# Six-rotor crop-spraying drone for hire

**Who needs it and why**
- A farm-machinery rental firm hires spraying drones out by the day. Crews change weekly; units get knocked, hosed down and driven about on pickups.

**Volume and cost**
- 2,000 a year.
- Build cost at most USD 3,500, with one battery.

**Flight**
- Carries 25 kg of spray liquid.
- At most 35 kg ready to fly with an empty tank.
- 211 N peak thrust from each rotor, for gusts and climbing.
- Hovers 6 minutes with a full tank and keeps a fifth of its charge.
- Charges on the firm's 53.2 V (14-cell) chargers.
- If the control link fails, it stops spraying, returns and lands. It senses obstacles ahead and behind, and its height over the crop.

**Spraying**
- At least 5 L/min through the firm's stock nozzles: G1/8 port, 0.8 L/min each at 3 bar.
- A nozzle that is struck gives way and comes back.

**Size and handling**
- Works from a 3 m × 3 m pad.
- Packs, standing upright, into 1.4 × 0.75 × 1.0 m high. One person does it without tools or loose parts.
- Battery and tank are exchanged without tools, the tank even when full.
- The battery stays seated under 3 g upward.

**Hard use**
- Withstands a level 2 g touchdown with a full tank.
- A damaged arm or its motor electronics can be exchanged on site with hand tools, without opening the body.
- Withstands rain, dust, pesticide and daily hosing.

Processes and suppliers are open.

## Design

## What 25 kg asks of six rotors

I budget 30.4 kg for the aircraft, so it takes off at 55.4 kg. That is 543 N, or 91 N a rotor in a hover. Six times 211 N is 1,266 N, 2.3 times the weight.

The closest rotors are 954 mm apart, so 880 mm propellers leave 74 mm between tips. Ideal hover power is 6 × 91^1.5 / √(2 × 1.225 × 0.608) = 4.3 kW. At an assumed 53% overall efficiency that is 8.0 kW, or 150 A at 53.2 V. A 22 Ah pack gives 22 × 0.8 / 150 h = 7.0 minutes.

Two more load cases follow from the brief:
- Touchdown: 55.4 × 9.81 × 2 / 4 = 272 N a leg.
- Battery: 7.94 × 9.81 × 3 = 234 N upward; I use 240 N.

## Packing the arms, placing the liquid

| Choice | Option | At the brief's limits | Result |
|---|---|---|---|
| Folding | All arms down | A side pivot 571 high and a reach of 726 put the rotor 155 mm under the floor | Out |
| | Side arms along the body at one height | One pair lies outside the other's 54 mm sleeves: about 100 mm wider, which leaves no play in the 750 | Out |
| | End arms down, side arms along the body at two heights | About 1,190 × 650 mm | Chosen |
| Tank | Wholly above the rails | 25 L on 265 × 340 mm puts the liquid's middle near z = 750 | Out |
| | Dropped through the body between the legs | Liquid's middle near 500 | Chosen |
| Body | Routed carbon plates on spacers | Many pieces and much hand work, 2,000 times a year | Out, on cost |
| | Two moulded frames on two stock rails | Ribs and screw bosses come with the moulding | Chosen |

The front arms lie at 599 mm and the rear ones at 654, which leaves 15 mm between their 40 mm tubes. The end arms reach only 507 mm: folded, the tail arm's lamp stops 16 mm above the floor (621 − 28 − 507 − 70).

## An arm that locks like a pipe union

A knurled sleeve on each arm screws onto the hinge base's M48 × 2 thread and draws two machined faces together. Peak thrust bends that joint with 211 × 0.680 = 143 N m. Over the 45 mm collar this is 3.2 kN, or 14 MPa in half the sleeve's thinnest ring. A lever latch would be quicker, but would lose its preload as it wears. The price is 13 turns an arm. Rivet heads keep the open sleeve on the arm.

The carbon tube is 40 × 37. At its rivet holes it bears 129 N m / 1,411 mm³ = 91 MPa, even without help from the spigot inside. The holes' edges see about three times that, or more if most fibres run lengthwise, so the supplier must state the drilled tube's strength.

On the fold pivot, disc springs press two friction washers with 2.4 kN: 0.35 × 2 × 2,400 × 6.55 mm = 11 N m. An end arm's weight needs about 9.3 N m, so it stays where it is put.

## Rotor drive

- **Torque:** the direct-drive motor gives 4 N m rated and 9 N m peak. I estimate 8.5 N m at 211 N, hence 8.5 × 91 / 211 = 3.7 N m in a hover. Both margins are thin.
- **Bearings:** two 6901s, 22 mm apart, carry the shaft.
- **Cooling:** the speed controller sits under the motor on a finned cover, in the rotor's wash.
- **Blades:** they pivot on M6 screws and fold along the arm.

## Frame, legs and battery

Nose and tail frames leave a 194 mm bay for the tank. Leads and hoses run inside the rails, through windows 38 × 30. With a 3 mm wall I estimate 210 MPa at a window's corners at peak thrust, against a yield of 240, and a rail that cracks there brings the aircraft down. So the wall is 4 mm, which makes the section there 1.22 times as stiff: about 210 / 1.22 = 172 MPa, for 0.2 kg and 2 mm less room each way for the leads; this must be tested. Repeated peaks are worse, as 6061-T6 endures only about 97 MPa in the long run: the rail's fatigue life must be worked out, and the windows made smaller if it is too short. The rails have rivet nuts of their own, which grip 4 mm.

The skids touch down on foam centred 172 mm beyond the legs. That gives 272 × 0.172 = 47 N m, or 101 MPa in a 20 × 2 tube. A leg, with its brace ignored, sees 272 × 0.1205 = 33 N m, or 57 MPa.

The battery stands in a sheet cradle behind the tank. Two sprung hooks enter windows in its walls: 240 / (2 × 24 × 1.5) = 3.3 MPa. A third contact, 8 mm shorter than the power blades, enables the pack, so it is dead before the power contacts part.

## From tank to nozzle

Five L/min at 0.8 each takes seven nozzles. I use eight, two on each side arm, for 6.3 L/min at an exact 0.79 each. Each of two 5 L/min pumps feeds the four on its side. Each nozzle stem hangs on a hollow silicone boot that bends when it is struck.

The pumps hang under the nose at z = 543 and the tank's floor is at 202, so they must lift the last liquid 340 mm. A ball valve shuts the outlet, so the hose comes off and the full tank lifts out.

## Materials and processes at 2,000 a year

| Pieces | Material | Process | What it asks of the shape |
|---|---|---|---|
| Nose and tail frames | PA6-GF30 | Injection moulding | Even walls, cored bosses, 0.6° draft |
| Covers | ASA | Injection moulding | Slotted screw holes for shrinkage |
| Blades, clamps, nozzle yokes | PA6-GF30 | Injection moulding | Pockets in thick places |
| Hinge bases, motor mounts and their covers, bells, leg sockets | A380 | Die casting, then machining where needed | 1.5° typical draft, stock on fits |
| Root fittings | 6061-T6 | Forging, then machining | A spigot and tongue that are forged solid, then bored and milled out |
| Lock sleeves, stator hubs | 6061-T6 | Turning | Fits cut in one chucking |
| Rails, legs, skids, braces | 6061-T6 | Sawn stock, drilled; the rails' windows milled | Straight, constant section |
| Belly plates, cradle, radar brackets | 5052-H32 | Laser and bend | One thickness, no tool to pay for |
| Tank | HDPE | Blow moulding | Every face leans to the parting plane; the grips' sills slope, so that the wall can reach under them |
| Stem boots | Silicone | Moulded round an anchor | Necks and a cross hole that key it |

Six root fittings and six motor mounts an aircraft make 12,000 of each a year, which pays for dies.

Bought: motor kits, speed controllers, carbon tubes, battery and socket, pumps, flow meter, valve, tank strap, nozzles, radars and flight controller.

## Leads through a folding arm

Each motor has two 5 mm supply leads and a signal lead, coiled three turns in the tube so that they pay out when it folds. They have plugs at both ends. A 12 mm hose leads from the tank to the flow meter, and 8 mm hoses go on to the pumps and the stems.

## Assembly and service

Screw both frames to the rails, bolt on the arms and plug them in. Then fit belly plates, pumps, legs, avionics and covers, and last the tank and its strap, the battery and the propellers.

To change a controller, undo six M4 screws, lift the motor mount on its lead loops and pull the plugs; the controller comes off with its cover. After that an arm comes off at its pivot bolt, and its leads and hose slip out of the tube and stay in the body.

## Check against the brief

- **2,000 a year:** the dies, moulds and stock sections above are chosen for it.
- **USD 3,500:** not costed. Moulded frames, stock rails, castings and untooled sheet parts serve it, but all pieces, tooling and assembly have yet to be priced.
- **25 kg of liquid:** the tank takes it, with about 28 L to the brim; lifting it is to be tested, as at 36.0 kg empty the motors have no margin left in a hover. Even at 35 kg they would need 8.5 × 98.1 / 211 = 3.95 of 4 N m, so a motor with a higher rated torque must be chosen.
- **35 kg:** missed by about 1.0 kg. The budget is 30.4 kg, but the pieces as designed add up to about 34.7, without leads and hoses. The motors' supply leads add 14 m × 60 g/m = 0.8 kg, and the other leads and the hoses about 0.5: 36.0 in all. That would take the motors' average hover torque to 4.0 of 4 N m. At least 1.0 kg must come off the castings, frames and leads, and the aircraft must be weighed, before any is hired out.
- **211 N a rotor:** to be tested; 8.5 of 9 N m.
- **6 minutes:** to be tested; 7.0 calculated at 30.4 kg, 6.1 at 36.0.
- **53.2 V chargers:** met, with a 14-cell pack.
- **Link loss, obstacles, height:** to be tested. The flight controller stops the pumps, returns and lands, with radars front, rear and down.
- **5 L/min:** 6.3 calculated; priming over 340 mm to be tested.
- **Struck nozzle:** to be tested.
- **3 m pad:** met, 2,656 × 2,584 mm over the propellers.
- **Packed size:** met, about 1,190 × 650 mm and under 885 high.
- **One person, no tools or loose parts:** met, but slow at 78 sleeve turns. The rear nozzle stems must be lifted over the front arms by hand.
- **Battery and tank exchange:** met without tools for the battery and an empty tank. A full tank weighs 26.6 kg and must rise about 600 mm to come clear, so its handle and grips are to be load-tested. By the handle that ends with the hands about 1.4 m up, too much for one person. So a grip 100 mm long and 30 deep is moulded into each flank, and two people lift 26.6 / 2 = 13.3 kg each. How they pass it out between the arms, without one of them taking it all, is to be tried.
- **Battery at 3 g:** to be tested; 3.3 MPa at the hooks. Its weight alone would let the tank be thrown out, so a 25 mm quick-release strap is screwed to both rails and buckled over the handle. To match the battery it has to hold 26.6 × 9.81 × 3 = 783 N, or 392 N a side, and it is rated at 1 kN; this too is to be tested. Crews must buckle it before each flight.
- **2 g touchdown:** to be drop-tested; 101 MPa in the skids at 30.4 kg, 111 at 36.0.
- **Exchange on site:** met for an arm and its motor electronics; a damaged hinge base needs the covers and belly plates off.
- **Rain, dust, pesticide, hosing:** to be tested. The nose bay and the battery socket have gaskets, and the speed controllers are potted.

Two more weak spots remain. The rotors' directions don't alternate, so the flight controller needs its own mixer, and yaw has 3.55 / 6 = 59% of an alternating layout's authority. Whether that holds the heading in gusts is to be calculated; if it doesn't, the directions must alternate. And 100 N leaned on an unlocked arm brings its hinge tongue to an estimated 157 MPa, where a casting would yield at 160. Crews must lock the arms before they lean on them. Some will forget, so the root fitting is forged in 6061-T6: 240 / 157 gives a margin of 1.5, at a higher price. Beyond about 150 N it still bends. That stays open: the firm is to be asked what an unlocked arm should bear, and the tongue thickened to suit.

design.py (build123d, millimetres) builds the pieces and their assembly, and ends with product, the parts list, where each made piece names the folder of its shop programs. Its other words: bodies: what moves as one, the first standing still; joins: how the copies of a body hold; joints: a tree, each at 0 in the pose drawn; stops: copies that meet at the end of a range; couples: gears, screws, belts and cables; cables: drawn only; order: each copy with the way it comes from, and how far; show: about six seconds of the product at work; yearly: how many are made in a year; spec: the ratings, loads, sizes and flows of such a product; drives: what moves each axis; tools: tool points with their payload; balances: it walks, flies, swims or balances. Part 1 of 5:

FILE: design.py
"""Six-rotor crop sprayer with cross-folding arms, a drop-in tank and a plug-in battery. The nose points to -x."""

from functools import cache
from math import cos, pi, radians, sin, tan

from build123d import *


DRAFT, DIE_DRAFT, SHUT_OFF = 0.6, 1.5, 3.5  # on mouldings, on die castings, and where steel shuts on steel
CORNER_R, ROOT_R = 1.5, 1.2  # inside corners of mouldings: between upright walls, and on floors and roofs
CLEAR = {3: 3.4, 4: 4.5, 5: 5.5, 6: 6.6}  # clearance holes
PITCH = {3: 0.5, 4: 0.7, 5: 0.8, 6: 1}
INSERT_L = {3: 6, 4: 8, 5: 8}  # heat-set inserts
G38, G18 = (16.66, 1.337), (9.73, 0.907)  # pipe threads ISO 228: diameter, pitch

# Rotor pattern
END_ROTOR_X, FRONT_ROTOR_X, REAR_ROTOR_X, SIDE_ROTOR_Y = 852, -468, 502, 888
NOSE_Z, FRONT_Z, REAR_Z, TAIL_Z = 633, 599, 654, 621  # arm axes; the side arms fold past each other
FRONT_SWEEP, REAR_SWEEP, TOE_IN = 20, 21.5, 2  # folded, the side arms lean in by TOE_IN
SIDE_REACH, END_REACH = 726, 507  # hinge to rotor
TUBE_D, TUBE_BORE = 40, 37

# Arm hinge: x along the arm from the pivot, y toward the side that it folds to, z along the pivot
PIVOT_Y, EYE_D, TONGUE_W, BUSH_D = 28, 20, 20, 10
TONGUE_BACK, TONGUE_RIB, TONGUE_RUN = 8.5, 5.5, 16  # the tongue's inner face, which runs out into the bore on two ribs
TONGUE_KNEE = (13, 25)  # where its inner and outer faces turn to the eye
TONGUE_CHANNEL = [(23, 14.3), (10.5, 25), (7, 20.3), (-6, 14)]  # the floor of the channel that cores it between the ribs
BARREL_D, BARREL_BORE, BARREL_X = 43, 35, -73
BARREL_RIBS, BARREL_RIB_H = range(-2, 23, 5), 1.1
LOCK_D, LOCK_PITCH, LOCK_X, FACE_X, LOCK_TURNS = 48, 2, 30, 46, 13  # M48 x 2 on the base's nose
TONGUE_R, SLOT_CHAMFER = 3, 4  # it runs into the collar with a radius, which the base's nose clears; an unlocked arm bears 100 N on its motor
COLLAR_D, COLLAR_X, TONGUE_D = 45.4, 51.5, 45  # the sleeve draws the root fitting's collar onto the nose
SPIGOT_D, SPIGOT_BORE, SPIGOT_DRAFT, SPIGOT_END = 36.8, 29, 1.4, 128
BLEND_X, BLEND_R, TUBE_X = 64, 10, 72  # the neck runs out into the spigot, where the tube begins; 60 MPa there at peak thrust
FORK_W, FORK_R, FORK_SLOPES, HEEL = 34, 11, (25, 48), (5, 16.5)  # the fork's front and back lean so far; its back bridges the slot's end
SLOT_W, SLOT_END, SLOT_R = TONGUE_W + 0.6, {"end": -13, "side": -19.5}, 3  # as cast; the heel of a side arm swings on into it
BRAKE_WASHER, BRAKE_PLAY, BRAKE_SEAT = (EYE_D, 6.2, 1), 0.04, (13, 17.5)  # a friction washer on each face of the eye; the fork is milled for them so far along and down to that y
FORK_GAP = TONGUE_W + 2 * BRAKE_WASHER[2] + BRAKE_PLAY
BRAKE_SPRING, BRAKE_SPRINGS, BRAKE_SET = (14, 7.2, 0.8, 1.1), 3, 0.22  # DIN 2093 A, nested and pressed by BRAKE_SET: 2.4 kN brake the fold with 11 N m, and an end arm weighs 9.3
SPRING_SEAT = (18, 6.4, 1.6)  # the washer under their rims
EAR_X, EAR_Y, EAR_T, EAR_R = (-28, -66), 29.5, 7, 6.5
EAR_HOLES = [(x, s * EAR_Y) for x in EAR_X for s in (1, -1)]
WAY_X, WAY_W = -44, 24  # notch where leads leave the base
SLEEVE_D, SLEEVE_TIP_D, SLEEVE_X, SLEEVE_L, KNURL_L = 54, 48.5, 24, 60, 36
SLEEVE_SKIRT, SLEEVE_RELIEF, SLEEVE_BORE = 6, 4, 40.6  # plain ahead of the thread and behind it, and round the tube
RING_Z, RING_CORD, RING_GROOVE = 51, 2, (43.5, 2.5)  # an O-ring in the sleeve drags on the tube, so that the sleeve can't shake loose
RIVET_D, RIVET_HOLE, RIVET_HEAD = 4.8, 4.9, (10, 0.7, 2)  # two blind rivets pin the bonded tube, and leave its bore to the plugs; their heads stop the unlocked sleeve
LOCK_TRAVEL = LOCK_TURNS * LOCK_PITCH
RIVET_X = SLEEVE_X + SLEEVE_L + LOCK_TRAVEL + RIVET_HEAD[0] / 2
BAND_X, BAND_L, BAND_D, BAND_BORE = 318, 40, 46, 39
HOSE_SLOT_X, HOSE_SLOT = -300, (44, 11)  # from the rotor, under the tube

# Power unit: x outward along the arm from the rotor axis, z up from the arm's axis
POD_D, POD_TOP, POD_SKIRT, POD_WALL, POD_DECK, POD_SPLIT = 92, 48, 18, 2.2, 3, 0.3
NECK_X, NECK_W, SNOUT_X, GATE_PAD = -78, 54, 50, 21
TUBE_END, SADDLE_X, SADDLE_T = -26, (-54, -30), 4.5
CLOCK_X, CLOCK_D, CLOCK_H = -52, 6, 2.5  # a peg in the cover enters the tube, and sets the rotor's axis upright
CLAMP_SCREWS = [(x, s * y) for x, y in ((-70, 32), (-49, 32), (44, 32)) for s in (1, -1)]
POD_EAR_T, COVER_EAR_T, POD_EAR_D, FRONT_TAKE_UP = 7, 6, 11, 0.2
TROUGH_WALL, GUSSET_X, GUSSET_T, GUSSET_FOOT = 3, (-76, -59.5, -43), 3.2, (14, -26.5)  # the cover under the tube
TRAY_X, TRAY_Z, TRAY_WALL, FIN_X, FIN_T, FIN_Y, FIN_Z = (-27, 43.5), -23, 2.5, range(-19, 36, 9), 2.6, 31.5, -28.5  # the cover under the speed controller is its heat sink
HUB_PILOT_D, HUB_FLANGE_D, HUB_FLANGE_T, HUB_PCD, HUB_SHOULDER_D, HUB_WAIST_D = 32, 54, 7, 44, 38, 21
BEARING_BORE, BEARING_D, BEARING_W, BEARING_Z, BEARING_PRESS = 12, 24, 6, (46, 68), 0.01  # 6901 in M7 seats
STATOR_D, STATOR_BORE, STATOR_Z, STATOR_H, SLOTS, POLES = 96, 36, 56, 16, 36, 42
MOTOR_D, YOKE_T, YOKE_Z, AIR_GAP = 103.5, 1.5, 50, 0.4
BELL_Z, BELL_RIM, BELL_TOP, BELL_T, BELL_SPIGOT_L, BELL_NOSE_D, VENTS = 76, 79.5, 81, 2.5, 3.5, 15.5, 6
PROP_Z, PROP_BOSS_D, PROP_PCD = 83, 38, (31, 25)  # propeller face: four M3 on each circle
SHAFT_END, SHAFT_HEAD_D, SHAFT_HEAD_T, SHAFT_PRESS, CIRCLIP_D, CIRCLIP_W = 43, 16, 3, 0.04, 11.5, 1.1  # DIN 471 groove
ESC_X, ESC_W, ESC_Z, ESC_SCREWS = (-23, 39), 45, (-20, 18), [(x, y) for x in (-14.5, 30.5) for y in (-15, 15)]
PHASE_WAY, PHASE_HOLE = (37, 0), 12
PHASE_PLUG, PHASE_SOCKET = (9, 23, 15, 14, 7.5), (26, 11, ESC_Z[1] + 5)  # sized like XT90; it lies on the speed controller, whose socket's back is there
FEED_Z, COMMAND_Z, LAMP_SOCKET = 4, -8, (2, -10)  # the controller's other sockets: two look into the tube, the lamp's is on top
LENS_X, LENS_L, LENS_WALL, LENS_FLUTES = 44, 26, 2, 12
LENS_SEAT = SNOUT_X - LENS_X + 0.2
LENS_ROOT_R = 0.4  # under the shoulder

# Propeller
PROP_D, BLADE_PIVOT, ROOT_D, ROOT_T, FORK_T, HUB_PLATE_T, HUB_ARM_W = 880, 37, 34, 17, 7, 3, 24
EYE_INSERT, EYE_WAIST = (15, 10), 0.2  # moulded into the root, and held by a smooth waist; at full throttle, 4500 rpm, 3.7 kN put 45 MPa on the flanks of its seat
EYE_CORE, EYE_SPOKES, EYE_SPOKE_T = (11.9, 13.7, 4), 14, 1.8  # a ring of pockets in each face cores the eye out: their radii, and the web that is left
UNBALANCE, PAIR_MATCH = 4, 16  # g mm: left in a motor's rotor and in a propeller, together G6.3 of ISO 21940; between the moments of two paired blades
WASHER_D, WASHER_T, DISC_SPRING, SPRING_GAP = 22, 1, (20, 10.2, 0.5, 1.15), 0.8  # DIN 2093 C: outside, bore, thickness, free height; it sets the blade's friction
BLADE_BUSH = (EYE_INSERT[1] - 0.05, 6.1, ROOT_T + 2 * WASHER_T + SPRING_GAP)  # as long as the hub's boss is high; the pivot's screw is drawn tight on it
PROP_HUB_H = FORK_T + BLADE_BUSH[2]
BLADE_Z, BLADE_L, BLADE_FOLD = PROP_Z + FORK_T + WASHER_T + ROOT_T / 2, PROP_D / 2 - BLADE_PIVOT, 105
BLADE_ROWS = [  # from the pivot: leading edge, trailing edge, angle, thickness, edge land, rise
    (0, 15.5, -15.5, 0, 5.4, 5, 0), (20, 15.5, -15.5, 0, 5.4, 5, 0), (40, 16.5, -20, 8, 5.4, 2.8, 0.5), (64, 19, -31, 17, 4.8, 1, 1),
    (91, 23, -43, 20, 4.4, 1, 1.5), (117, 24, -45, 19, 4.4, 1, 2), (165, 23, -39, 15, 4.2, 1, 3), (235, 20, -31, 11.5, 3.8, 1, 4),
    (315, 16, -23, 9, 3.2, 1, 5), (375, 12, -15, 7.5, 2.6, 1, 6), (BLADE_L, 8, -9, 7, 2, 1, 6.5)]

# Nozzle stem: x along the arm from the clamp, y away from the fold, z up from the arm's axis
STEM_X, STEM_Y, STEM_D, STEM_BORE, STEM_FOOT, STEM_KNEE, STEM_BEND = -104, 52, 16, 13, -166, -22, 95
STEM_CLAMP_W, STEM_CLAMP_WALL, STEM_CLAMP_T, STEM_EAR_Y, STEM_BOLT_Y, SPLIT = 26, 3.5, 4.2, -28.5, 16, 0.4
BOOT_D, BOOT_L, BOOT_FLANGE_T, BOOT_TOP = 21, 54, 4, -SPLIT - STEM_CLAMP_T
ANCHOR_D, ANCHOR_NECK_D, ANCHOR_H, ANCHOR_COVER = 12, 8, 18, 4  # the boot is moulded round a ribbed, primed anchor, and is solid so far over it
ANCHOR_NECKS, ANCHOR_NECK_L, ANCHOR_KEY = (0, 7), 4, (4, 14.4)  # up from the boot's end; the silicone runs through a cross hole, so that the stem can't turn
ANCHOR_COLLAR, ANCHOR_SPIGOT, STEM_PIN = 3, (STEM_BORE - 0.25, 20), 3  # the stem's tube is pinned on its spigot
BOOT_END = BOOT_TOP - BOOT_L
STEM_Z = (BOOT_END - ANCHOR_COLLAR, STEM_FOOT)
STEM_PIN_Z = STEM_Z[0] - ANCHOR_SPIGOT[1] / 2
STEM_SPACER, NOZZLE_SEAL, NOZZLE_SEAL_GAP = (6, 3.2, 3), (16, 10, 1.5), 1.2  # outside, bore and length
YOKE_TOP, YOKE_FORK, YOKE_KNEE, YOKE_EYE, YOKE_W, YOKE_H, YOKE_WALL, YOKE_BOLT_Z = -135, -160, 78, -203, 17, 13, 2.5, -154
NOZZLE_X, NOZZLE_L, VALVE_Z, TIP_L, ELBOW_TURN = 100, 64, -42, 18, 48
TEE_Y, TEE_Z, FITTING_D, TEE_REACH = 18.25, -143, 15, 23.5

# Frames; outlines are the right half, from front to rear
BAY_X, BODY_Y, BELLY_Z, DECK_T, OVER_ARM, PLATE_T = 97, 168, 574, 3, 28, 2
NOSE_DECK, TAIL_DECK = FRONT_Z + OVER_ARM, REAR_Z + OVER_ARM
NOSE_SKIRT = [(-333, 45), (-301, 74), (-280, 137), (-251, 211), (-190, 230), (-141, BODY_Y), (-BAY_X, BODY_Y)]
NOSE_RIM = [(-356, 0), (-323, 104), (-195, BODY_Y), (-BAY_X, BODY_Y)]
TAIL_SKIRT = [(BAY_X, BODY_Y), (151, BODY_Y), (204, 230), (264, 211), (271, 148), (276, 86), (300, 52), (335, 45)]
TAIL_EDGE = [(240, 148), (273, 148), (299, 78), (330, 58), (340, 0)]
TAIL_RAMP, WING_RAMP = ((278, BELLY_Z), 22), 42  # where the belly turns up at the tail, and its angles there and under the wings
NOSE_WALL, TAIL_WALL, RIM_WALL, RIB_T, RIB_H = 3.4, 4, 4.2, 2.2, 11
TOWER_D, TOWER_CORE, TOWER_FLOOR, TOWER_BORE, SUNK_TOWER = 13.5, 9.2, BELLY_Z + 12, 8.1, (19, 14.4)
LIMITER = (8, 5.3, 14, 1.5)  # takes each hinge bolt's preload: outside, bore, flange and its thickness; peak thrust puts 22 MPa under the flange
STAY_T, STAY_FOOT, STAY_RAMP, TAIL_STAY_T, EAR_TOP = 4.4, -16, 55, 4, EAR_T / 2  # ribs from each hinge's towers to the walls; below: ear, side, lean, reach
FRONT_STAYS, TAIL_STAYS = [(0, -1, 0.5, 75), (1, -1, 0.15, 100), (0, 1, 0, 60)], [(k, s, 0.65 * k, 70) for k in (0, 1) for s in (1, -1)]
REAR_STAYS = [(0, -1, 0.4, 60), (1, -1, 0.15, 100), (0, 1, 0.5, 60), (1, 1, -0.45, 54), (1, 1, 0.7, 56)]
REAR_WEBS, REAR_WEB_T = [(0, 1, -0.35, 60)], 3  # meets the skirt at a slant, so it is thinner than the stays
TUNNEL_X, TUNNEL_W, ARCH_W = -256, 85, 46  # room for the nose hinge
NOSE_RIBS_X, NOSE_RIBS_END, NOSE_RIBS_Y, TAIL_RIBS_X, TAIL_RIBS_Y = (-225, -169, -134), (134, 154), (60, 105), (250,), (75,)
WEB_T, WEB_Z, KEEL_Y = 3.8, 612, TUNNEL_W / 2 + 2.6  # beams that lead the arms' moments to the rails; leads pass under WEB_Z
KEEL_SCREWS = [(x, KEEL_Y + 12) for x in (-298, -280, -262)]  # with these the belly plate closes the nose to a box
NOSE_PLATE_SCREWS, TAIL_PLATE_SCREWS = KEEL_SCREWS + [(-256, 150), (-154, 82)], [(219, 113.5), (254, 102)]
NOSE_WEB_Y = 140  # the web over the rail's inner wall
NOSE_WEBS = [[(-330.7, KEEL_Y), (-213, KEEL_Y)], [(-160, 116), (-160, NOSE_WEB_Y + WEB_T / 2)], *([(x, KEEL_Y), (x, y)] for x, y in KEEL_SCREWS)]  # down to the belly plate
TAIL_TIES = [[(301.5, EAR_Y), (301.5, 50)]]  # a third stay on each side of the tail hinge
WELL_WEBS_X = (108, 150)  # from the battery's well to the troughs
TAIL_BEAM = [(193, 119.5), *TAIL_PLATE_SCREWS, (275, 102)]  # from the battery's well to the skirt; the belly plate ties its rear end
SHIM = (62, 37, -8.5)  # takes the belly plate's place over each rear leg socket: length, width, and its middle from the bolts
PILLAR_AF = 10  # tapped pillars are the front hinges' nuts, and carry the belly plate
RAIL_SLEEVE = (8, 5.6)  # round the bolts, through rail and frame: dowel and compression limiter
BAR_X, BAR_Y, BAR_T = (101.6, 156.5), (152.3, 162.8), 3  # a steel bar spreads the pull of each corner's bolts over the nylon
SIGNAL_GROMMET, SUPPLY_GROMMET, LAMP_GROMMET, LAMP_X, TAIL_TONGUE, TONGUE_Y = (-119, 44), (-239, 0), (293.5, 9.5), 322, 50, 72
DECK_GROMMETS = [SIGNAL_GROMMET, (SIGNAL_GROMMET[0], -SIGNAL_GROMMET[1]), SUPPLY_GROMMET]
ANTENNA, ANTENNA_H, ANTENNA_D, PLINTH_H, COAX_Z, COAX_NOTCH = (-206, 186), 118, 22, 9, 644, 3.4
WELL_X, WELL_Y, WELL_WALL = (101.5, 192.5), 120.3, 3
GUIDE_Y, GUIDE_W, GUIDE_PLAY, GUIDE_LEAD, GUIDE_H = 80, 3, 0.3, 4.4, 9  # ribs in the well hold the pack; their ramps over the deck lead it in
RAIL_W, RAIL_H, RAIL_WALL, RAIL_R, RAIL_END, RAIL_BOLT_Y, RAIL_WINDOW = 30, 40, 4, 4, 157, 158, (127, 38, 30, 8)  # stock box section
RAIL_TOP, RAIL_Y, RAIL_Z = BELLY_Z + RAIL_H, BODY_Y - RAIL_W / 2, BELLY_Z + RAIL_H / 2
RAIL_SEAT, TROUGH_FLOOR = NOSE_DECK, 4
TROUGH = [(100.4, 151), (158, 151), (162, 165), (157, 168), (153.5, 163.6), (100.4, 163.6)]  # in the tail deck, for the rail's screws
CLIP_X, CLIP_W, CLIP_WALL, CLIP_MOUTH, CLIP_SCREW_Z, CLIP_KEY_W, RIVET_NUT_D = 117, 20, 4, 42.6, 9, 7.5, 6

# Covers
COVER_T, GASKET_T, GASKET_GAP, GASKET_W, COVER_SEAT, COVER_BOSS_D, COVER_WELL, COVER_CORE = 2.2, 3, 2, 3, 3, 10.6, 7.2, 6.8
COVER_SLOT = (4.4, 3.6)  # each screw's slot points at the middle of its pattern, and takes up the scatter of shrinkage
COVER_GATE = (16, 1.5, 1.8)  # a tab at the nose cover's back keeps the gate's vestige off the gasket: width, reach and height
RIM_Z, RIM_RISE = 643, 23  # the nose cover's edge, and the angle at which it climbs to the bow
RIDGE, SHOULDER = ((-354, 0, 721), (-173, 0, 777)), (-161, 100, 756)
NOSE_COVER_SCREWS, FRAME_BOSS_D = [(-319, 68), (-125, 146)], 11.2
TAIL_COVER_TOP, TAIL_WING_TOP, HUMP_TOP, TAIL_END = 718, 690, 724, 342
TAIL_WING = [(150, 169), (204, 233), (266, 213), (273, 148), (240, 130)]
TAIL_OPENING = [(80, 127), (220, 127), (250, 60)]
TAIL_SLOPE = ((308, HUMP_TOP), (340, 691))
TAIL_SCREW, WING_SCREW_X = (300, 63), -47
LAMP_BOSS, LAMP_WINDOW = (7, 12, 6), (LAMP_X - 0.8, 8.4, 14)  # the socket on the status lamp's back, and its way through the cover

# Tank
TANK_WALL, TANK_DRAFT, TANK_R, TANK_BLEND, TANK_EDGE = 2.6, 1.2, 7, 3, 5
TRUNK_X, TRUNK_Y, TRUNK_Z, TRUNK_CORNER = (-90, 95), 125, 202, 39
PLUG_X, PLUG_Y, PLUG_Z = 42, BODY_Y - RAIL_W - 1, 584  # centres the tank between the rails
TANK_Y, TANK_KNEE, TANK_SHOULDER_Y, TANK_TOP, TANK_BROW = 171, 678, 95, 808, (-8, 15)
HANDLE_X, HANDLE_W, HANDLE_TOP, GRIP = (-40, 93), 40, 852, (-6, 76, 802, 834, 9)
FLANK_GRIP = (50, 30, 632, 669)  # one in each flank, for two people: half its length, its depth, and its mouth's sill and roof
STRAP_W, STRAP_T, STRAP_END, BUCKLE = 25, 1.5, 4, (34, 22, 9)  # buckled over the handle, it keeps the tank down; its end plates are STRAP_END thick
PANEL_DEPTH, PANEL_FRONT, PANEL_LOW = 7, 70, 694
CAP_AT, CAP_TILT, CAP_D, CAP_H, CAP_T, SEAL_T = (-107, 0, 853), 17, 122, 26, 2.5, 2
FILLER_D, FILLER_L, MOUND_D, MOUND_L, TETHER_TAB = 102, 34, 142, 46, 68
OUTLET_D, OUTLET_L, OUTLET_HOLE, OUTLET_CAP_H, OUTLET_PORT_L = 48, 28, 25, 22, 10
NECK_PITCH, NECK_THREAD_H, NECK_CREST, NECK_FLANK, NECK_START = 5, 2, 1.8, 15, 12  # trapezoidal, from the cap's floor
CAP_PLAY, CAP_GROOVE, CAP_RELIEF, CAP_SKIRT, SEAL_SQUEEZED = 0.3, 2.15, 10, 4.6, 1.6
FILLER_SEAL, OUTLET_SEAL = (FILLER_D + 2 * CAP_PLAY + 0.1, FILLER_D - 14), (OUTLET_D + 2 * CAP_PLAY + 0.1, OUTLET_HOLE + 5)  # outside and bore
VALVE_SEAL, VALVE_SEAL_GAP = (21, 17, 1.5), 1.2  # between the port and the valve's shoulder: outside, bore and thickness, and squeezed

# Battery and electrics
BATTERY_X, BATTERY_W, BATTERY_Z, BATTERY_HEAD = (103, 191), 233, (483, 742), (692, 248)
HOOD, HOOD_Z, HANDLE_Z = [(185, 78), (224, 78), (243, 45)], 722, 772
HEAD_SEAM_Z, HOOD_RIBS_Z, GRIP_GROOVES = 721, (725, 731), range(-72, 73, 12)
CRADLE_T, CRADLE_W, CRADLE_Y, CRADLE_FLANGE, CRADLE_SCREWS, CRADLE_WINDOW = 1.5, 84, 118.5, 136, [(120, 129), (174, 129)], (24, 130)
LEDGE_Y = CRADLE_FLANGE + 1.3
CRADLE_X, CRADLE_TOP, CRADLE_WINDOW_X, CRADLE_WINDOW_Z = sum(BATTERY_X) / 2, TAIL_DECK - 14, 18, 560
FLARE_W, FLARE_Z, FLARE_L, FLARE_ANGLE, FLARE_NOTCH = 28, 665.5, 14, 30, (32, 659)  # a tongue of each wall leads the pack and its latch in
KEY_L, KEY_Y, KEY_TRAVEL = 42, (104, 118), 4
LATCH_W, LATCH_Y, HOOK_Y, HOOK_Z, STRIKE = 24, (108, 113), 119.5, (638, 650), (27, 636, 651)  # each key carries a hook, which springs into a window of the cradle
PAD_OUTLINE, PAD_T, PAD_R = [(-34, -22), (34, -22), (34, 22), (-34, 22)], 4, 4  # under the flight controller
BOARD_AT, BOARD_SIZE, BOARD_T, BOARD_SCREWS = (233, 0, 664), (66, 184), 2, [(x, y) for x in (-27, 27) for y in (-86, 86)]
BOARD_INLET, SOCKET_SIZE, INLET_PINS, PIN_HOLES = (-14, 0), (30, 100), (18, 32), (6, 4.8, 2.7)
SOCKET_FLANGE, FLANGE_T, FLANGE_SCREW_Y, FLANGE_BOSS_D, HOOD_GAP = (41, 138), 9, 60, 8, 3  # the socket is screwed under the deck on a gasket, and the pack's hood stays off it
SOCKET_PLAY, KERB_H = 0.4, 5
SOCKET_SCREWS = [(0, FLANGE_SCREW_Y), (0, -FLANGE_SCREW_Y)]
INLET_X = BOARD_AT[0] + BOARD_INLET[0]
XT90, XT30 = (10.5, 21.5, 15, 20, 11), (5.2, 10.2, 8, 12, 5)  # thickness, width, socket's and plug's height, between contacts
BOARD_XT90, BOARD_XT30 = [(17, y) for y in (-66, -42, -18, 18, 42, 66)], [(-19, -73), (-19, 73), (-19, 60)]
PUMP_X, PUMP_Y, PUMP_EARS = -212, (-88, 30), [(x, y) for x in (-34, 34) for y in (36, 76)]  # both pumps lie the same way round, inlet aft
METER_AT, METER_EARS, METER_W = (-124, sum(PUMP_Y) / 2), [(0, 30), (0, -30)], 36
HATCH = (-236, -188, -58, 58)  # over the pumps, for a hand to reach both hose tees
HOSE_GROMMET, LEAD_GROMMET, BELLY_TEE, TEE_LUG = (-275, 30), (-122, 104), (-197, 30, 600), 11
TEE_BOSSES, TEE_SEAT = [(BELLY_TEE[0], s * (BELLY_TEE[1] - TEE_LUG)) for s in (1, -1)], BELLY_TEE[2] + FITTING_D / 2

# Landing gear
LEG_X, TRACK, SPLAY, LEG_D, LEG_WALL, SKID_D, SKID_L, GEAR_WALL = 128, 573, 14, 22, 2, 20, 790, 1.5
FOAM_D, FOAM_BORE, FOAM_L, FOAM_END, BRACE_Z = 45, 19.4, 200, 400, 196
SOCKET_D, SOCKET_L, SOCKET_T, SOCKET_BOLT_X, SOCKET_SEAT, SOCKET_SLIT, SOCKET_SCREW = 29, 68, 7, 22, 18, 2, (-18, 58)
SOCKET_EAR_W = 15
TEE_WALL, TEE_EAR_T, TEE_L, TEE_BRANCH, TEE_EAR_AT, TEE_BOSS, BRACE_CLAMP_L, BRACE_BOLT = 3.5, 4.2, 38, 48, 38, 15, 55, 34
SADDLE_Y, SADDLE_D, SADDLE_H = 36, 15, 12.5
BRACKET_T, BRACKET_W, BRACKET_X, BRACKET_LEAN, BRACKET_H, RADAR_LEAD_D = 2, 96, (-24, 35), 13, 104, 30
RADAR, RADAR_UP, RADAR_SCREWS, HEIGHT_RADAR, HEIGHT_SCREWS = (84, 90, 22), 62, [(x, y) for x in (-28, 28) for y in (-32, 32)], (68, 56, 36), [(-18, 0), (18, 0)]
SKID_Z = FOAM_D / 2
LEG_TOP = BELLY_Z - PLATE_T
HANG_Z = LEG_TOP - 1  # pumps and flow meter hang on the heads of rivet nuts
LEG_L = (LEG_TOP - SKID_Z) / cos(radians(SPLAY))  # from the skid's axis to the belly plate
LEG_Y = TRACK / 2 - (LEG_TOP - SKID_Z) * tan(radians(SPLAY))
BRACE_UP = (BRACE_Z - SKID_Z) / cos(radians(SPLAY))
BRACE_Y = TRACK / 2 - (BRACE_Z - SKID_Z) * tan(radians(SPLAY))
BRACE_END, BRACKET_Z = BRACE_Y - LEG_D / 2 - 3, -SADDLE_H - BRACKET_T
RAIL_BOLTS = [(LEG_X + s * SOCKET_BOLT_X, RAIL_BOLT_Y) for s in (-1, 1)]
FRAME_SCREW = (LEG_X, RAIL_BOLT_Y)  # holds each corner of a frame on its rail when the leg is off

UP, DOWN, ALONG, ACROSS = Vector(0, 0, 1), Vector(0, 0, -1), Vector(1, 0, 0), Vector(0, 1, 0)
CUT, KEEP = Mode.SUBTRACT, Mode.INTERSECT


def hinge_plane(rotor, heading, fold, reach):
    """An arm's hinge: x toward the rotor, y the way that it folds."""
    out = Vector(heading)
    return Plane(Vector(rotor) - out * reach, x_dir=out, z_dir=out.cross(Vector(fold)))


def side_hinge(x, z, sweep, side):
    s, c = sin(radians(sweep)), cos(radians(sweep))
    inward = -1 if x > 0 else 1
    return hinge_plane((x, side * SIDE_ROTOR_Y, z), (s, side * c, 0), (inward * c, -inward * side * s, 0), SIDE_REACH)


HINGES = {
    "nose": hinge_plane((-END_ROTOR_X, 0, NOSE_Z), -ALONG, DOWN, END_REACH),
    "front left": side_hinge(FRONT_ROTOR_X, FRONT_Z, -FRONT_SWEEP, -1),
    "rear left": side_hinge(REAR_ROTOR_X, REAR_Z, REAR_SWEEP, -1),
    "tail": hinge_plane((END_ROTOR_X, 0, TAIL_Z), ALONG, DOWN, END_REACH),
    "rear right": side_hinge(REAR_ROTOR_X, REAR_Z, REAR_SWEEP, 1),
    "front right": side_hinge(FRONT_ROTOR_X, FRONT_Z, -FRONT_SWEEP, 1),
}
CLOCKWISE = ("nose", "front left", "rear right")  # seen from above; they don't alternate, so the flight controller runs the mixer that is listed with the electrics
FILLER = Plane(CAP_AT, x_dir=(cos(radians(CAP_TILT)), 0, sin(radians(CAP_TILT))), z_dir=(-sin(radians(CAP_TILT)), 0, cos(radians(CAP_TILT))))
CAP_FLOOR = Plane((0, 0, -CAP_T), x_dir=ALONG, z_dir=DOWN)
OUTLET = Pos(0, 0, TRUNK_Z - OUTLET_L - SEAL_SQUEEZED)


# ---- Features

def slope(angle):
    return tan(radians(angle))


def both(points):
    """The places on the right, and their twins on the left."""
    return [(x, s * y) for x, y in points for s in (1, -1)]


def whole(half):
    """An outline from its right half."""
    return half + [(x, -y) for x, y in reversed(half) if y]


def box(x0, x1, y0, y1):
    return [(x0, y0), (x1, y0), (x1, y1), (x0, y1)]


def centred(long, wide, y=0):
    return box(-long / 2, long / 2, y - wide / 2, y + wide / 2)


def ring_of(d, count, start=45):
    return [(d / 2 * cos(radians(start + 360 * k / count)), d / 2 * sin(radians(start + 360 * k / count))) for k in range(count)]


def inset(points, by):
    """The outline moved inward."""
    corners = list(zip(points[-1:] + points[:-1], points, points[1:] + points[:1]))
    sense = 1 if sum(b[0] * c[1] - c[0] * b[1] for _, b, c in corners) > 0 else -1
    moved = []
    for a, b, c in corners:
        m, n = (UP.cross(Vector(q) - Vector(p)).normalized() * sense for p, q in ((a, b), (b, c)))
        at = Vector(b) + (m + n) * (by / (1 + m.dot(n)))
        moved.append((at.X, at.Y))
    return moved


def sketch(points, on=Plane.XY, r=0):
    with BuildSketch(on) as drawn:
        Polygon(*points, align=None)
        if r:
            fillet(drawn.vertices(), r)
    return drawn.sketch


def pad(points, z0, z1, draft=0, r=0, on=Plane.XY, mode=Mode.ADD):
    """Extrudes an outline from z0 to z1; its sides lean in by draft on the way."""
    lean = abs(z1 - z0) * slope(draft)
    if not draft:
        return extrude(sketch(points, on.offset(z0), r), z1 - z0, dir=on.z_dir, mode=mode)
    return loft([sketch(points, on.offset(z0), r), sketch(inset(points, lean), on.offset(z1), r and max(r - lean, r / 4))], ruled=True, mode=mode)


def drafted(points, z0, z1, draft, on=Plane.XY, mode=Mode.ADD):
    """A pad with draft whose sides are true planes, for bodies whose corners are rounded afterward."""
    a, b = ([on.from_local_coords((x, y, z)) for x, y in outline] for outline, z in ((points, z0), (inset(points, abs(z1 - z0) * slope(draft)), z1)))
    add(Solid(Shell([Face(Wire.make_polygon(corners)) for corners in (a, b, *zip(a, a[1:] + a[:1], b[1:] + b[:1], b))])), mode=mode)


def pegs(places, d, z0, z1, draft=0, on=Plane.XY, mode=Mode.ADD):
    """Round bosses or holes, d across at z0, that narrow by draft toward z1."""
    length, way = abs(z1 - z0), on.z_dir * (1 if z1 > z0 else -1)
    starts = [Plane(on.from_local_coords((x, y, z0)), x_dir=on.x_dir, z_dir=way) for x, y in places]
    add([Solid.make_cone(d / 2, d / 2 - length * slope(draft), length, p) if draft else Solid.make_cylinder(d / 2, length, p) for p in starts], mode=mode)


def peg(d, z0, z1, draft=0, on=Plane.XY, mode=Mode.ADD):
    pegs([(0, 0)], d, z0, z1, draft, on, mode)


def turned(profile, on=Plane.XY, mode=Mode.ADD):
    """Revolves (radius, height) points about the plane's normal."""
    return revolve(sketch(profile, Plane(on.origin, x_dir=on.x_dir, z_dir=-on.y_dir)), Axis(on.origin, on.z_dir), mode=mode)


def strip(a, b, width):
    side = UP.cross(Vector(b) - Vector(a)).normalized() * (width / 2)
    return [(p.X, p.Y) for p in (Vector(a) - side, Vector(b) - side, Vector(b) + side, Vector(a) + side)]


def ribs(lines, t, z0, z1, draft=DRAFT, on=Plane.XY):
    with BuildPart() as webs:
        for a, b in lines:
            drafted(strip(a, b, t), z0, z1, draft, on=on)
    return webs.part


def inside_corners(part):
    """The edges along which two faces meet in a hollow of more than 25 degrees."""
    met, corners = {}, []
    for face in part.faces():
        for edge in face.edges():
            normal = face.normal_at(edge @ 0.5)
            if edge in met and met[edge].cross(normal).dot(edge % 0.5) > 0 and met[edge].get_angle(normal) > 25:
                corners.append(edge)
            met[edge] = normal
    return ShapeList(corners)


def round_in(body, *levels):
    """Rounds the inside corners between a body's upright walls, and then the walls' roots on the floors and roofs at the levels."""
    if upright := [edge for edge in inside_corners(body.part) if abs((edge % 0.5).Z) > 0.9 and edge.length > 4]:
        fillet(upright, CORNER_R)
    for z in levels:
        fillet([edge for edge in inside_corners(body.part) if all(abs((edge @ k).Z - z) < 0.01 for k in (0, 1))], ROOT_R)


def right_half():
    split(bisect_by=SIDE_VIEW, keep=Keep.BOTTOM)


def facet(a, b, c):
    """The face through three points, looking to the right."""
    normal = (Vector(b) - Vector(a)).cross(Vector(c) - Vector(a)).normalized()
    return Vector(a), normal if normal.Y > 0 else -normal


def faceted(faces, less=0):
    """A convex body, alike left and right, within faces (point, outward normal) that are moved in by less."""
    with BuildPart() as body:
        with Locations((0, 0, 600)):
            Box(1200, 800, 1000)
        for point, normal in faces:
            normal = Vector(normal).normalized()
            point = Vector(point) - normal * less
            for s in (1, -1) if normal.Y else (1,):
                split(bisect_by=Plane((point.X, s * point.Y, point.Z), z_dir=(normal.X, s * normal.Y, normal.Z)), keep=Keep.BOTTOM)
    return body.part


def plan(arm, points):
    """Points of an arm's hinge, seen from above; y runs across the arm."""
    hinge = HINGES[arm]
    across = hinge.y_dir if " " in arm else ACROSS
    return [((p := hinge.origin + hinge.x_dir * x + across * y).X, p.Y) for x, y in points]


def ear_bolts(*arms):
    return [p for arm in arms for p in plan(arm, EAR_HOLES)]


SIDE_VIEW = Plane.XZ  # sketches in x and z; the normal is -y
END_VIEW = Plane.YZ  # sketches in y and z; the normal is x


# ---- Frames, rails and covers

def tower_holes(places, deck):
    """The bosses that hang from the deck down to the belly plate are cored from above, and have an insert in the foot."""
    pegs(places, TOWER_CORE, TOWER_FLOOR, deck + 0.5, -DRAFT, mode=CUT)
    insert_holes(places, 4, BELLY_Z, 1)


def bolt_towers(places, deck, foot, seat, _):
    """Bosses round metal sleeves, from foot to seat; a seat that lies under the deck is reached through a wider boss."""
    pegs(places, TOWER_D, foot, seat - 1, -DRAFT)
    if seat < deck:
        pegs(places, SUNK_TOWER[0], seat - 4.5, deck - 1, -DRAFT)


def bolt_holes(places, deck, foot, seat, bore):
    if seat < deck:
        pegs(places, SUNK_TOWER[1], seat, deck + 0.5, -DRAFT, mode=CUT)
    pegs(places, bore, foot, seat + 0.5, -DRAFT, mode=CUT)


def hinge_towers(deck, *arms):
    z = HINGES[arms[0]].origin.Z
    return ear_bolts(*arms), deck, z + EAR_TOP, z + OVER_ARM, TOWER_BORE


def rail_towers(end):
    """end: -1 in the nose, 1 in the tail. The middle one takes the head of a rivet nut."""
    return [([(end * x, y) for x, y in both(places)], RAIL_SEAT, RAIL_TOP, RAIL_SEAT, bore) for places, bore in ((RAIL_BOLTS, TOWER_BORE), ([FRAME_SCREW], 9.3))]


def insert_holes(places, m, face, way):
    pegs(places, m + 1, face, face + way * (INSERT_L[m] + 1), mode=CUT)


def hinge_openings(arms, deck):
    """The skirt is open where a side arm swings and where the rail comes in."""
    for arm in arms:
        drafted(plan(arm, box(-19, 60, -25, 80)), deck - DECK_T, BELLY_Z - 1, -DRAFT, mode=CUT)
    drafted(box(-RAIL_END - 0.5, RAIL_END + 0.5, BODY_Y - RAIL_W - 0.3, 260), RAIL_TOP, BELLY_Z - 1, -DRAFT, mode=CUT)


def hinge_ribs(arms, deck):
    return ribs([plan(arm, [(EAR_X[0], s * EAR_Y), (EAR_X[1], s * EAR_Y)]) for arm in arms for s in (1, -1)], STAY_T, deck - 1, HINGES[arms[0]].origin.Z + EAR_TOP)


def stay_lines(arms, rows):
    return [plan(arm, [(EAR_X[k], s * EAR_Y), (EAR_X[k] + lean * (end - EAR_Y), s * end)]) for arm in arms for k, s, lean, end in rows]


def stays(arms, rows, deck, t=STAY_T):
    """They carry the arms' thrust into the walls, and run deeper beyond the ears, down a ramp."""
    z, w = HINGES[arms[0]].origin.Z, EAR_Y + EAR_R + 2
    with BuildPart() as webs:
        add(ribs(stay_lines(arms, rows), t, deck, z + STAY_FOOT))
        for arm in arms:
            drafted(plan(arm, box(BARREL_X, 0, -w, w)), z + EAR_TOP, z + STAY_FOOT - 1, -STAY_RAMP, mode=CUT)
    return webs.part


def webs(paths, deck, foot, t=WEB_T):
    """Walls that hang from the deck along the paths, right and left."""
    return ribs([((a[0], s * a[1]), (b[0], s * b[1])) for path in paths for a, b in zip(path, path[1:]) for s in (1, -1)], t, deck, foot, 0.5)


def arch(z, foot):
    """An opening round an end arm's barrel, open below."""
    w = ARCH_W / 2
    return [(-w - 1.5, foot), (w + 1.5, foot), (w, z + 10), (10, z + w), (-10, z + w), (-w, z + 10)]


def rim_height(x):
    return RIM_Z + max(NOSE_RIM[2][0] - x, 0) * slope(RIM_RISE)


def above_rim(lift):
    """All that lies over the nose cover's edge, raised by lift."""
    with BuildPart() as room:
        pad([(x, rim_height(x) + lift) for x in (-480, NOSE_RIM[2][0], 40)] + [(40, 900), (-480, 900)], -320, 320, on=SIDE_VIEW)
    return room.part


def cover_seat_z(x):
    return round(rim_height(x) - 4 * (x < NOSE_RIM[2][0]) - 1)


def nose_tunnel(grow, foot):
    """The hollow in the nose deck that takes the nose arm's hinge base."""
    front, roof = NOSE_SKIRT[0][0] + NOSE_WALL + 0.5, NOSE_Z + OVER_ARM - DECK_T + grow
    with BuildPart() as tunnel:
        drafted(inset(box(front, TUNNEL_X, -TUNNEL_W / 2, TUNNEL_W / 2), -grow), roof, foot, -DRAFT)
        drafted(inset(box(-380, front + 10, -ARCH_W / 2, ARCH_W / 2), -grow), roof, foot, -SHUT_OFF)  # its mouth
    return tunnel.part


def nose_towers():
    return [hinge_towers(NOSE_DECK, "front left", "front right"), hinge_towers(NOSE_Z + OVER_ARM, "nose"), *rail_towers(-1)]


def nose_body():
    """The right half of the deck and skirt, with the ribs and towers under them."""
    arms, under, skirt = ["front right"], NOSE_DECK - DECK_T, whole(NOSE_SKIRT)
    with BuildPart() as belly:
        drafted(inset(skirt, NOSE_WALL), under, BELLY_Z - 1, -DRAFT)
        add(ribs([((x, -10), (x, end)) for x, end in zip(NOSE_RIBS_X, NOSE_RIBS_END)], RIB_T, NOSE_DECK, under - RIB_H - 5), mode=CUT)
        add(ribs([((NOSE_RIBS_X[2], -10), (NOSE_RIBS_X[2], 200))] + [((-340, y), (-90, y)) for y in NOSE_RIBS_Y], RIB_T, NOSE_DECK, RAIL_TOP), mode=CUT)
        add(stays(arms, FRONT_STAYS, NOSE_DECK), mode=CUT)
    with BuildPart() as body:
        drafted(skirt, NOSE_DECK, BELLY_Z, DRAFT)
        drafted(whole(NOSE_RIM), NOSE_DECK, under, DRAFT)
        add(belly.part, mode=CUT)
        add([hinge_ribs(arms, NOSE_DECK), webs(NOSE_WEBS, under + 1, BELLY_Z), webs([[(-BAY_X - 1, NOSE_WEB_Y), (-161, NOSE_WEB_Y)]], under + 1, RAIL_TOP)])
        bolt_towers(*hinge_towers(NOSE_DECK, *arms))
        pegs(NOSE_PLATE_SCREWS, TOWER_D, BELLY_Z, NOSE_DECK - 1, -DRAFT)
        pegs(TEE_BOSSES, 9, TEE_SEAT, under + 1, -DRAFT)
        pegs([ANTENNA], 12, NOSE_DECK + PLINTH_H, NOSE_DECK - 1, -DRAFT)
        right_half()
        round_in(body, under, NOSE_DECK)
        add(nose_tunnel(0, BELLY_Z - 1), mode=CUT)
        drafted(plan(*arms, box(BARREL_X - 14, 0, -BARREL_D / 2 - 1, BARREL_D / 2 + 1)), under - 2, BELLY_Z + 1, -DRAFT, mode=CUT)  # clears the hinge's barrel
    return body.part


def nose_top():
    """The right half of what stands on the deck: the rim, the cover's bosses, and the tunnel with the nose hinge's towers."""
    rim, roof, under = whole(NOSE_RIM), NOSE_Z + OVER_ARM, NOSE_DECK - DECK_T
    with BuildPart() as bay:
        drafted(inset(rim, RIM_WALL), NOSE_DECK, 740, -DRAFT)
        add(nose_tunnel(DECK_T, under), mode=CUT)
    with BuildPart() as wing_root:
        pad(inset(rim, -5), NOSE_DECK, under)
        drafted(rim, NOSE_DECK, NOSE_DECK + 5, DRAFT)
        round_in(wing_root, NOSE_DECK)
        drafted(inset(NOSE_SKIRT[1:-1], 0.2), NOSE_DECK - 0.5, NOSE_DECK + 4, DRAFT, mode=KEEP)
        pad(inset(rim, 1), under, NOSE_DECK + 5, mode=CUT)
    with BuildPart() as top:
        drafted(rim, NOSE_DECK, under, DRAFT)
        drafted(rim, NOSE_DECK, 730, DRAFT)
        add([above_rim(-GASKET_GAP), bay.part, nose_tunnel(0, under - 1)], mode=CUT)
        for x, y in NOSE_COVER_SCREWS:
            pegs([(x, y)], FRAME_BOSS_D, cover_seat_z(x), under + 1, -DRAFT)
        add([hinge_ribs(["nose"], roof), ribs([[(x, y), (x, y / EAR_Y * (TUNNEL_W / 2 + 1.5))] for x, y in ear_bolts("nose")], STAY_T, roof - 1, NOSE_Z + EAR_TOP)])
        bolt_towers(*hinge_towers(roof, "nose"))
        right_half()
        round_in(top, NOSE_DECK, roof - DECK_T, roof)
        add(wing_root.part)
        drafted(inset(box(*[-x for x in BAR_X], *BAR_Y), -0.3), NOSE_DECK, NOSE_DECK + BAR_T, -DRAFT, mode=CUT)  # the clamp bar lies flat
    return top.part


@cache
def make_nose_frame():
    arms, under, (inner, y), (outer, _) = ["front right"], NOSE_DECK - DECK_T, *RAIL_BOLTS
    with BuildPart() as frame:
        add([nose_body(), nose_top()])
        hinge_openings(arms, NOSE_DECK)
        add(webs([[(-inner, y), (-outer, y), plan(*arms, [(EAR_X[1], EAR_Y)])[0]], [(-outer, NOSE_WEB_Y), (-outer, y)]], under + 1, RAIL_TOP))
        for row in rail_towers(-1):
            bolt_towers(*row)
        right_half()
        for row in nose_towers():
            bolt_holes(*row)
        tower_holes(NOSE_PLATE_SCREWS, NOSE_DECK)
        for x, y in NOSE_COVER_SCREWS:
            pegs([(x, y)], COVER_CORE, cover_seat_z(x) - 9.5, under - 0.5, -DRAFT, mode=CUT)
            insert_holes([(x, y)], 3, cover_seat_z(x), -1)
        insert_holes([ANTENNA], 5, NOSE_DECK + PLINTH_H, -1)
        pegs(TEE_BOSSES, 4.4, TEE_SEAT + 9.5, NOSE_DECK + 0.5, -DRAFT, mode=CUT)
        insert_holes(TEE_BOSSES, 3, TEE_SEAT, 1)
        drafted(strip(*both([ANTENNA]), COAX_NOTCH), COAX_Z - COAX_NOTCH / 2, 660, -2, mode=CUT)  # for the antennas' leads
        mirror(about=SIDE_VIEW)
        pegs(DECK_GROMMETS, 20, under, NOSE_DECK, mode=CUT)
    return frame.part


def wells():
    """The battery's well through the tail deck with its ledges for the cradle, and a trough over each rail."""
    with BuildPart() as ledges:
        drafted(box(WELL_X[0] - 0.3, WELL_X[1] + 0.3, -LEDGE_Y, LEDGE_Y), TAIL_DECK, CRADLE_TOP, DRAFT)
        fillet(ledges.edges().filter_by_position(Axis.Z, CRADLE_TOP, TAIL_DECK - 1), 1)
    with BuildPart() as trough:
        drafted(TROUGH, TAIL_DECK, RAIL_SEAT, DRAFT)
        fillet(trough.edges().filter_by_position(Axis.Z, RAIL_SEAT + 1, TAIL_DECK - 1), CORNER_R)
        mirror(about=SIDE_VIEW)
    with BuildPart() as room:
        pad(inset(box(*WELL_X, -WELL_Y, WELL_Y), (CRADLE_TOP - TAIL_DECK) * slope(DRAFT)), TAIL_DECK, BELLY_Z - 1, DRAFT, r=2)
        add([ledges.part, trough.part])
    return room.part


def under_ramp(drop=0):
    (x, z), angle = TAIL_RAMP
    return [(x, z - drop), (x + 100, z - drop + 100 * slope(angle)), (x + 100, z - 40), (x, z - 40)]

def tail_cover_screws():
    return both(plan("rear right", [(WING_SCREW_X, EAR_Y), (WING_SCREW_X, -EAR_Y)]) + [TAIL_SCREW])


def board_screws():
    return [(BOARD_AT[0] + x, y) for x, y in BOARD_SCREWS]


def tail_towers():
    return [hinge_towers(TAIL_DECK, "rear left", "rear right"), hinge_towers(TAIL_DECK, "tail"), *rail_towers(1)]


def pack_guides():
    with BuildPart() as guides:
        for face, out in ((BATTERY_X[0] - GUIDE_PLAY, -1), (BATTERY_X[1] + GUIDE_PLAY, 1)):
            rib = [(0, BELLY_Z), (0, TAIL_DECK + 1), (GUIDE_LEAD, TAIL_DECK + GUIDE_H), (GUIDE_LEAD + 0.9, TAIL_DECK + GUIDE_H), (GUIDE_LEAD + 1.1, TAIL_DECK - 1), (2, TAIL_DECK - 1), (2, BELLY_Z)]
            for y in (GUIDE_Y, -GUIDE_Y):
                pad([(face + out * x, z) for x, z in rib], y - GUIDE_W / 2, y + GUIDE_W / 2, on=SIDE_VIEW)
    return guides.part


def socket_opening(grow=0):
    return inset([(INLET_X + x, y) for x, y in centred(*SOCKET_SIZE)], -SOCKET_PLAY - grow)


def tail_body():
    """The right half of the deck and skirt, with the battery's well, the ribs and the towers under them."""
    arms, under, skirt = ["rear right"], TAIL_DECK - DECK_T, whole(TAIL_SKIRT)
    with BuildPart() as belly:
        drafted(inset(skirt, TAIL_WALL), under, BELLY_Z - 1, -DRAFT)
        for y, foot in ((WELL_Y, BELLY_Z - 2), (LEDGE_Y, CRADLE_TOP - DECK_T)):
            drafted(box(BAY_X - 5, WELL_X[1] + WELL_WALL, -y - WELL_WALL, y + WELL_WALL), TAIL_DECK, foot, DRAFT, mode=CUT)
        drafted(inset(TROUGH, -RIB_T), TAIL_DECK, RAIL_SEAT - TROUGH_FLOOR, DRAFT, mode=CUT)
        grid = [((x, -10), (x, 102)) for x in TAIL_RIBS_X] + [((WELL_X[1], y), (310, y)) for y in TAIL_RIBS_Y]
        add(webs(TAIL_TIES, TAIL_DECK, TAIL_Z + EAR_TOP, TAIL_STAY_T), mode=CUT)
        add(webs([[TAIL_BEAM[1], *plan("rear right", [(EAR_X[1], -EAR_Y)])]], TAIL_DECK, REAR_Z + EAR_TOP), mode=CUT)
        add(webs(stay_lines(arms, REAR_WEBS), TAIL_DECK, REAR_Z + EAR_TOP, REAR_WEB_T), mode=CUT)
        add([webs([TAIL_BEAM[:3]], TAIL_DECK, WEB_Z, STAY_T), webs([TAIL_BEAM[2:]], TAIL_DECK, BELLY_Z, TAIL_STAY_T), webs([[(x, WELL_Y + 1), (x, TROUGH[0][1])] for x in WELL_WEBS_X], TAIL_DECK, RAIL_SEAT - TROUGH_FLOOR)], mode=CUT)
        for web in (ribs(grid, RIB_T, TAIL_DECK, under - RIB_H), ribs(stay_lines(arms, REAR_STAYS), TAIL_STAY_T, TAIL_DECK, REAR_Z + EAR_TOP), stays(["tail"], TAIL_STAYS, TAIL_DECK, TAIL_STAY_T)):
            add(web, mode=CUT)
    with BuildPart() as body:
        drafted(skirt, TAIL_DECK, BELLY_Z, DRAFT)
        drafted(whole(TAIL_EDGE), TAIL_DECK, under, DRAFT)
        add(belly.part, mode=CUT)
        add([hinge_ribs(arms, TAIL_DECK), hinge_ribs(["tail"], TAIL_DECK)])
        add(ribs([ear_bolts("tail")[2:]], STAY_T, TAIL_DECK - 1, TAIL_Z + BARREL_D / 2 + 1))  # bridges the tail hinge
        for arm in (*arms, "tail"):
            bolt_towers(*hinge_towers(TAIL_DECK, arm))
        for a, b in zip(TAIL_PLATE_SCREWS, TAIL_BEAM[2:]):
            peg(TOWER_D, BELLY_Z, TAIL_DECK - 1, -DRAFT, on=Plane(a, x_dir=Vector(b) - Vector(a), z_dir=UP))
        pegs(board_screws(), 8, BOARD_AT[2], under + 1, -DRAFT)
        pad(socket_opening(RIB_T), TAIL_DECK - 1, TAIL_DECK + KERB_H, DRAFT, r=3 + RIB_T)  # a kerb keeps spills on the deck off the socket
        right_half()
        round_in(body, under, CRADLE_TOP - DECK_T, TAIL_DECK)
        pegs(CRADLE_SCREWS, 9, CRADLE_TOP - 11, CRADLE_TOP - 1, -DRAFT)
    return body.part


@cache
def make_tail_frame():
    under = TAIL_DECK - DECK_T
    with BuildPart() as frame:
        add(tail_body())
        add(wells(), mode=CUT)
        add(pack_guides())
        pad(under_ramp(), -120, 120, on=SIDE_VIEW, mode=CUT)
        pad([(BODY_Y, BELLY_Z), (BODY_Y + 70, BELLY_Z), (BODY_Y + 70, BELLY_Z + 70 * slope(WING_RAMP))], BAY_X, 300, on=END_VIEW, mode=CUT)
        pad(arch(TAIL_Z, BELLY_Z), 326, 340, on=END_VIEW, mode=CUT)
        hinge_openings(["rear right"], TAIL_DECK)
        add(webs([[(BAY_X + 2, TROUGH[1][1]), TROUGH[1]]], RAIL_SEAT - 1, RAIL_TOP, DECK_T))
        for row in rail_towers(1):
            bolt_towers(*row)
        pegs(tail_cover_screws(), 8.5, TAIL_DECK - 9, under + 1, -DRAFT)
        right_half()
        for row in tail_towers():
            bolt_holes(*row)
        tower_holes(TAIL_PLATE_SCREWS, TAIL_DECK)
        insert_holes(tail_cover_screws(), 3, TAIL_DECK, -1)
        insert_holes(CRADLE_SCREWS, 4, CRADLE_TOP, -1)
        pegs(board_screws(), 4, BOARD_AT[2] + 9, TAIL_DECK + 0.5, -DRAFT, mode=CUT)
        insert_holes(board_screws(), 3, BOARD_AT[2], 1)
        pad(socket_opening(), under, TAIL_DECK + KERB_H, -DRAFT, r=3, mode=CUT)
        pegs([(INLET_X, y) for _, y in SOCKET_SCREWS], CLEAR[4], under, TAIL_DECK, mode=CUT)
        mirror(about=SIDE_VIEW)
        pegs([LAMP_GROMMET], 20, under, TAIL_DECK, mode=CUT)  # passes the status lamp's lead with its plug
    return frame.part


def nose_cover_faces():
    tip, bow, corner, rear = [(x, y, rim_height(x)) for x, y in NOSE_RIM]
    back = Vector(rear[2] - RIDGE[1][2], 0, RIDGE[1][0] - rear[0]) * -1
    return [facet(*RIDGE, SHOULDER), facet(tip, bow, RIDGE[0]), facet(bow, corner, SHOULDER), facet(corner, rear, SHOULDER), (Vector(rear) - ALONG, (1, 0, 0.02)), (rear, back)]


def cover_screw_holes(places, foot):
    """A well for each screw's head, and a slot through its floor; foot gives the height of the boss's end at x."""
    middle = Vector(sum(x for x, _ in places) / len(places), 0)
    for x, y in places:
        pegs([(x, y)], COVER_WELL, foot(x) + COVER_SEAT, 760, -DRAFT, mode=CUT)
        with BuildSketch(Plane((x, y, foot(x)), x_dir=Vector(x, y) - middle, z_dir=UP)) as slot:
            SlotOverall(*COVER_SLOT)
        extrude(slot.sketch, COVER_SEAT, mode=CUT)


@cache
def make_nose_cover():
    faces, (wide, out, high) = nose_cover_faces(), COVER_GATE
    with BuildPart() as room:
        add(rounded_body(faces, COVER_T + ROOT_R, COVER_T))
        add(above_rim(-3), mode=KEEP)
    with BuildPart() as bosses:
        for x, y in NOSE_COVER_SCREWS:
            pegs(both([(x, y)]), COVER_BOSS_D, cover_seat_z(x), 760, -DRAFT)
        add(faceted(faces, COVER_T / 2), mode=KEEP)
    with BuildPart() as cover:
        add(faceted(faces))
        add(above_rim(0), mode=KEEP)
        back = cover.part.bounding_box().max.X
        drafted(box(back - 1, back + out, -wide / 2, wide / 2), RIM_Z, RIM_Z + high, SHUT_OFF)
        add(room.part, mode=CUT)
        add(bosses.part)
        cover_screw_holes(both(NOSE_COVER_SCREWS), cover_seat_z)
    return cover.part


@cache
def make_nose_gasket():
    with BuildPart() as gasket:
        pad(inset(whole(NOSE_RIM), 0.2), RIM_Z - 10, 730)
        pad(inset(whole(NOSE_RIM), GASKET_W + 0.2), RIM_Z - 10, 730, mode=CUT)
        add(above_rim(-GASKET_GAP), mode=KEEP)
        add(above_rim(GASKET_T - GASKET_GAP), mode=CUT)
    return gasket.part


def tail_cover_body(less):
    """The tail cover's outside, or with less the room in it: a collar round the battery, two wings and the hump for the lamp."""
    foot, (crest, lip) = (((0, 0, TAIL_DECK - less - bool(less)), DOWN)), TAIL_SLOPE
    collar = [foot, ((0, 0, TAIL_COVER_TOP), UP), ((BAY_X + 1, 0, TAIL_DECK), (-1, 0, slope(1.5))), ((302, 0, TAIL_DECK), (1, 0, 0.2)),
              facet((100, 171, TAIL_DECK), (260, 171, TAIL_DECK), (100, 150, TAIL_COVER_TOP)), facet((263, 171, TAIL_DECK), (303, 78, TAIL_DECK), (254, 150, TAIL_COVER_TOP))]
    hump = [foot, ((0, 0, HUMP_TOP), UP), ((240, 0, TAIL_DECK), (-1, 0, slope(1.5))), ((crest[0], 0, crest[1]), (crest[1] - lip[1], 0, lip[0] - crest[0])),
            facet((300, 80, TAIL_DECK), (332, 60, TAIL_DECK), (crest[0], 50, HUMP_TOP)), facet((332, 60, TAIL_DECK), (343, 0, TAIL_DECK), (341, 0, lip[1])),
            facet((250, 80, TAIL_DECK), (300, 80, TAIL_DECK), (300, 54, HUMP_TOP)), ((TAIL_END, 0, TAIL_DECK), (1, 0, 0.02))]
    with BuildPart() as body:
        add([faceted(collar, less), faceted(hump, less)])
        for s in (1, -1):
            drafted(inset([(x, s * y) for x, y in TAIL_WING], less), TAIL_DECK - bool(less), TAIL_WING_TOP - less, 10)
        drafted(inset(whole(TAIL_OPENING), -less), HUMP_TOP + 1, TAIL_DECK - 2, 1, mode=CUT)
    return body.part


def lamp_plane():
    (x0, z0), (x1, z1) = TAIL_SLOPE
    return Plane((LAMP_X, 0, z0 + (z1 - z0) * (LAMP_X - x0) / (x1 - x0)), x_dir=(x1 - x0, 0, z1 - z0), z_dir=(z0 - z1, 0, x1 - x0))


def lamp_window():
    x, long, wide = LAMP_WINDOW
    with BuildPart() as window:
        pad(box(x - long / 2, x + long / 2, -wide / 2, wide / 2), TAIL_DECK + 15, HUMP_TOP, -DRAFT, r=1)
    return window.part


def lamp_socket():
    return Plane(lamp_plane().from_local_coords((0, 0, SIGNAL_DEEP - LAMP_BOSS[2])), x_dir=lamp_plane().x_dir, z_dir=-lamp_plane().z_dir)


@cache
def make_tail_cover():
    with BuildPart() as bosses:
        pegs(tail_cover_screws(), COVER_BOSS_D, TAIL_DECK, HUMP_TOP, -DRAFT)
        add(tail_cover_body(COVER_T / 2), mode=KEEP)
    with BuildPart() as cover:
        add(tail_cover_body(0))
        add(tail_cover_body(COVER_T), mode=CUT)
        right_half()
        fillet([edge for edge in inside_corners(cover.part) if edge.length > 10], COVER_T / 2)
        mirror(about=SIDE_VIEW)
        add(bosses.part)
        cover_screw_holes(tail_cover_screws(), lambda x: TAIL_DECK)
        add(lamp_window(), mode=CUT)
    return cover.part


RAIL_HOLES = [(s * x, y - RAIL_Y) for x, y in RAIL_BOLTS for s in (1, -1)]
RAIL_NUTS = [(s * FRAME_SCREW[0], FRAME_SCREW[1] - RAIL_Y) for s in (1, -1)]
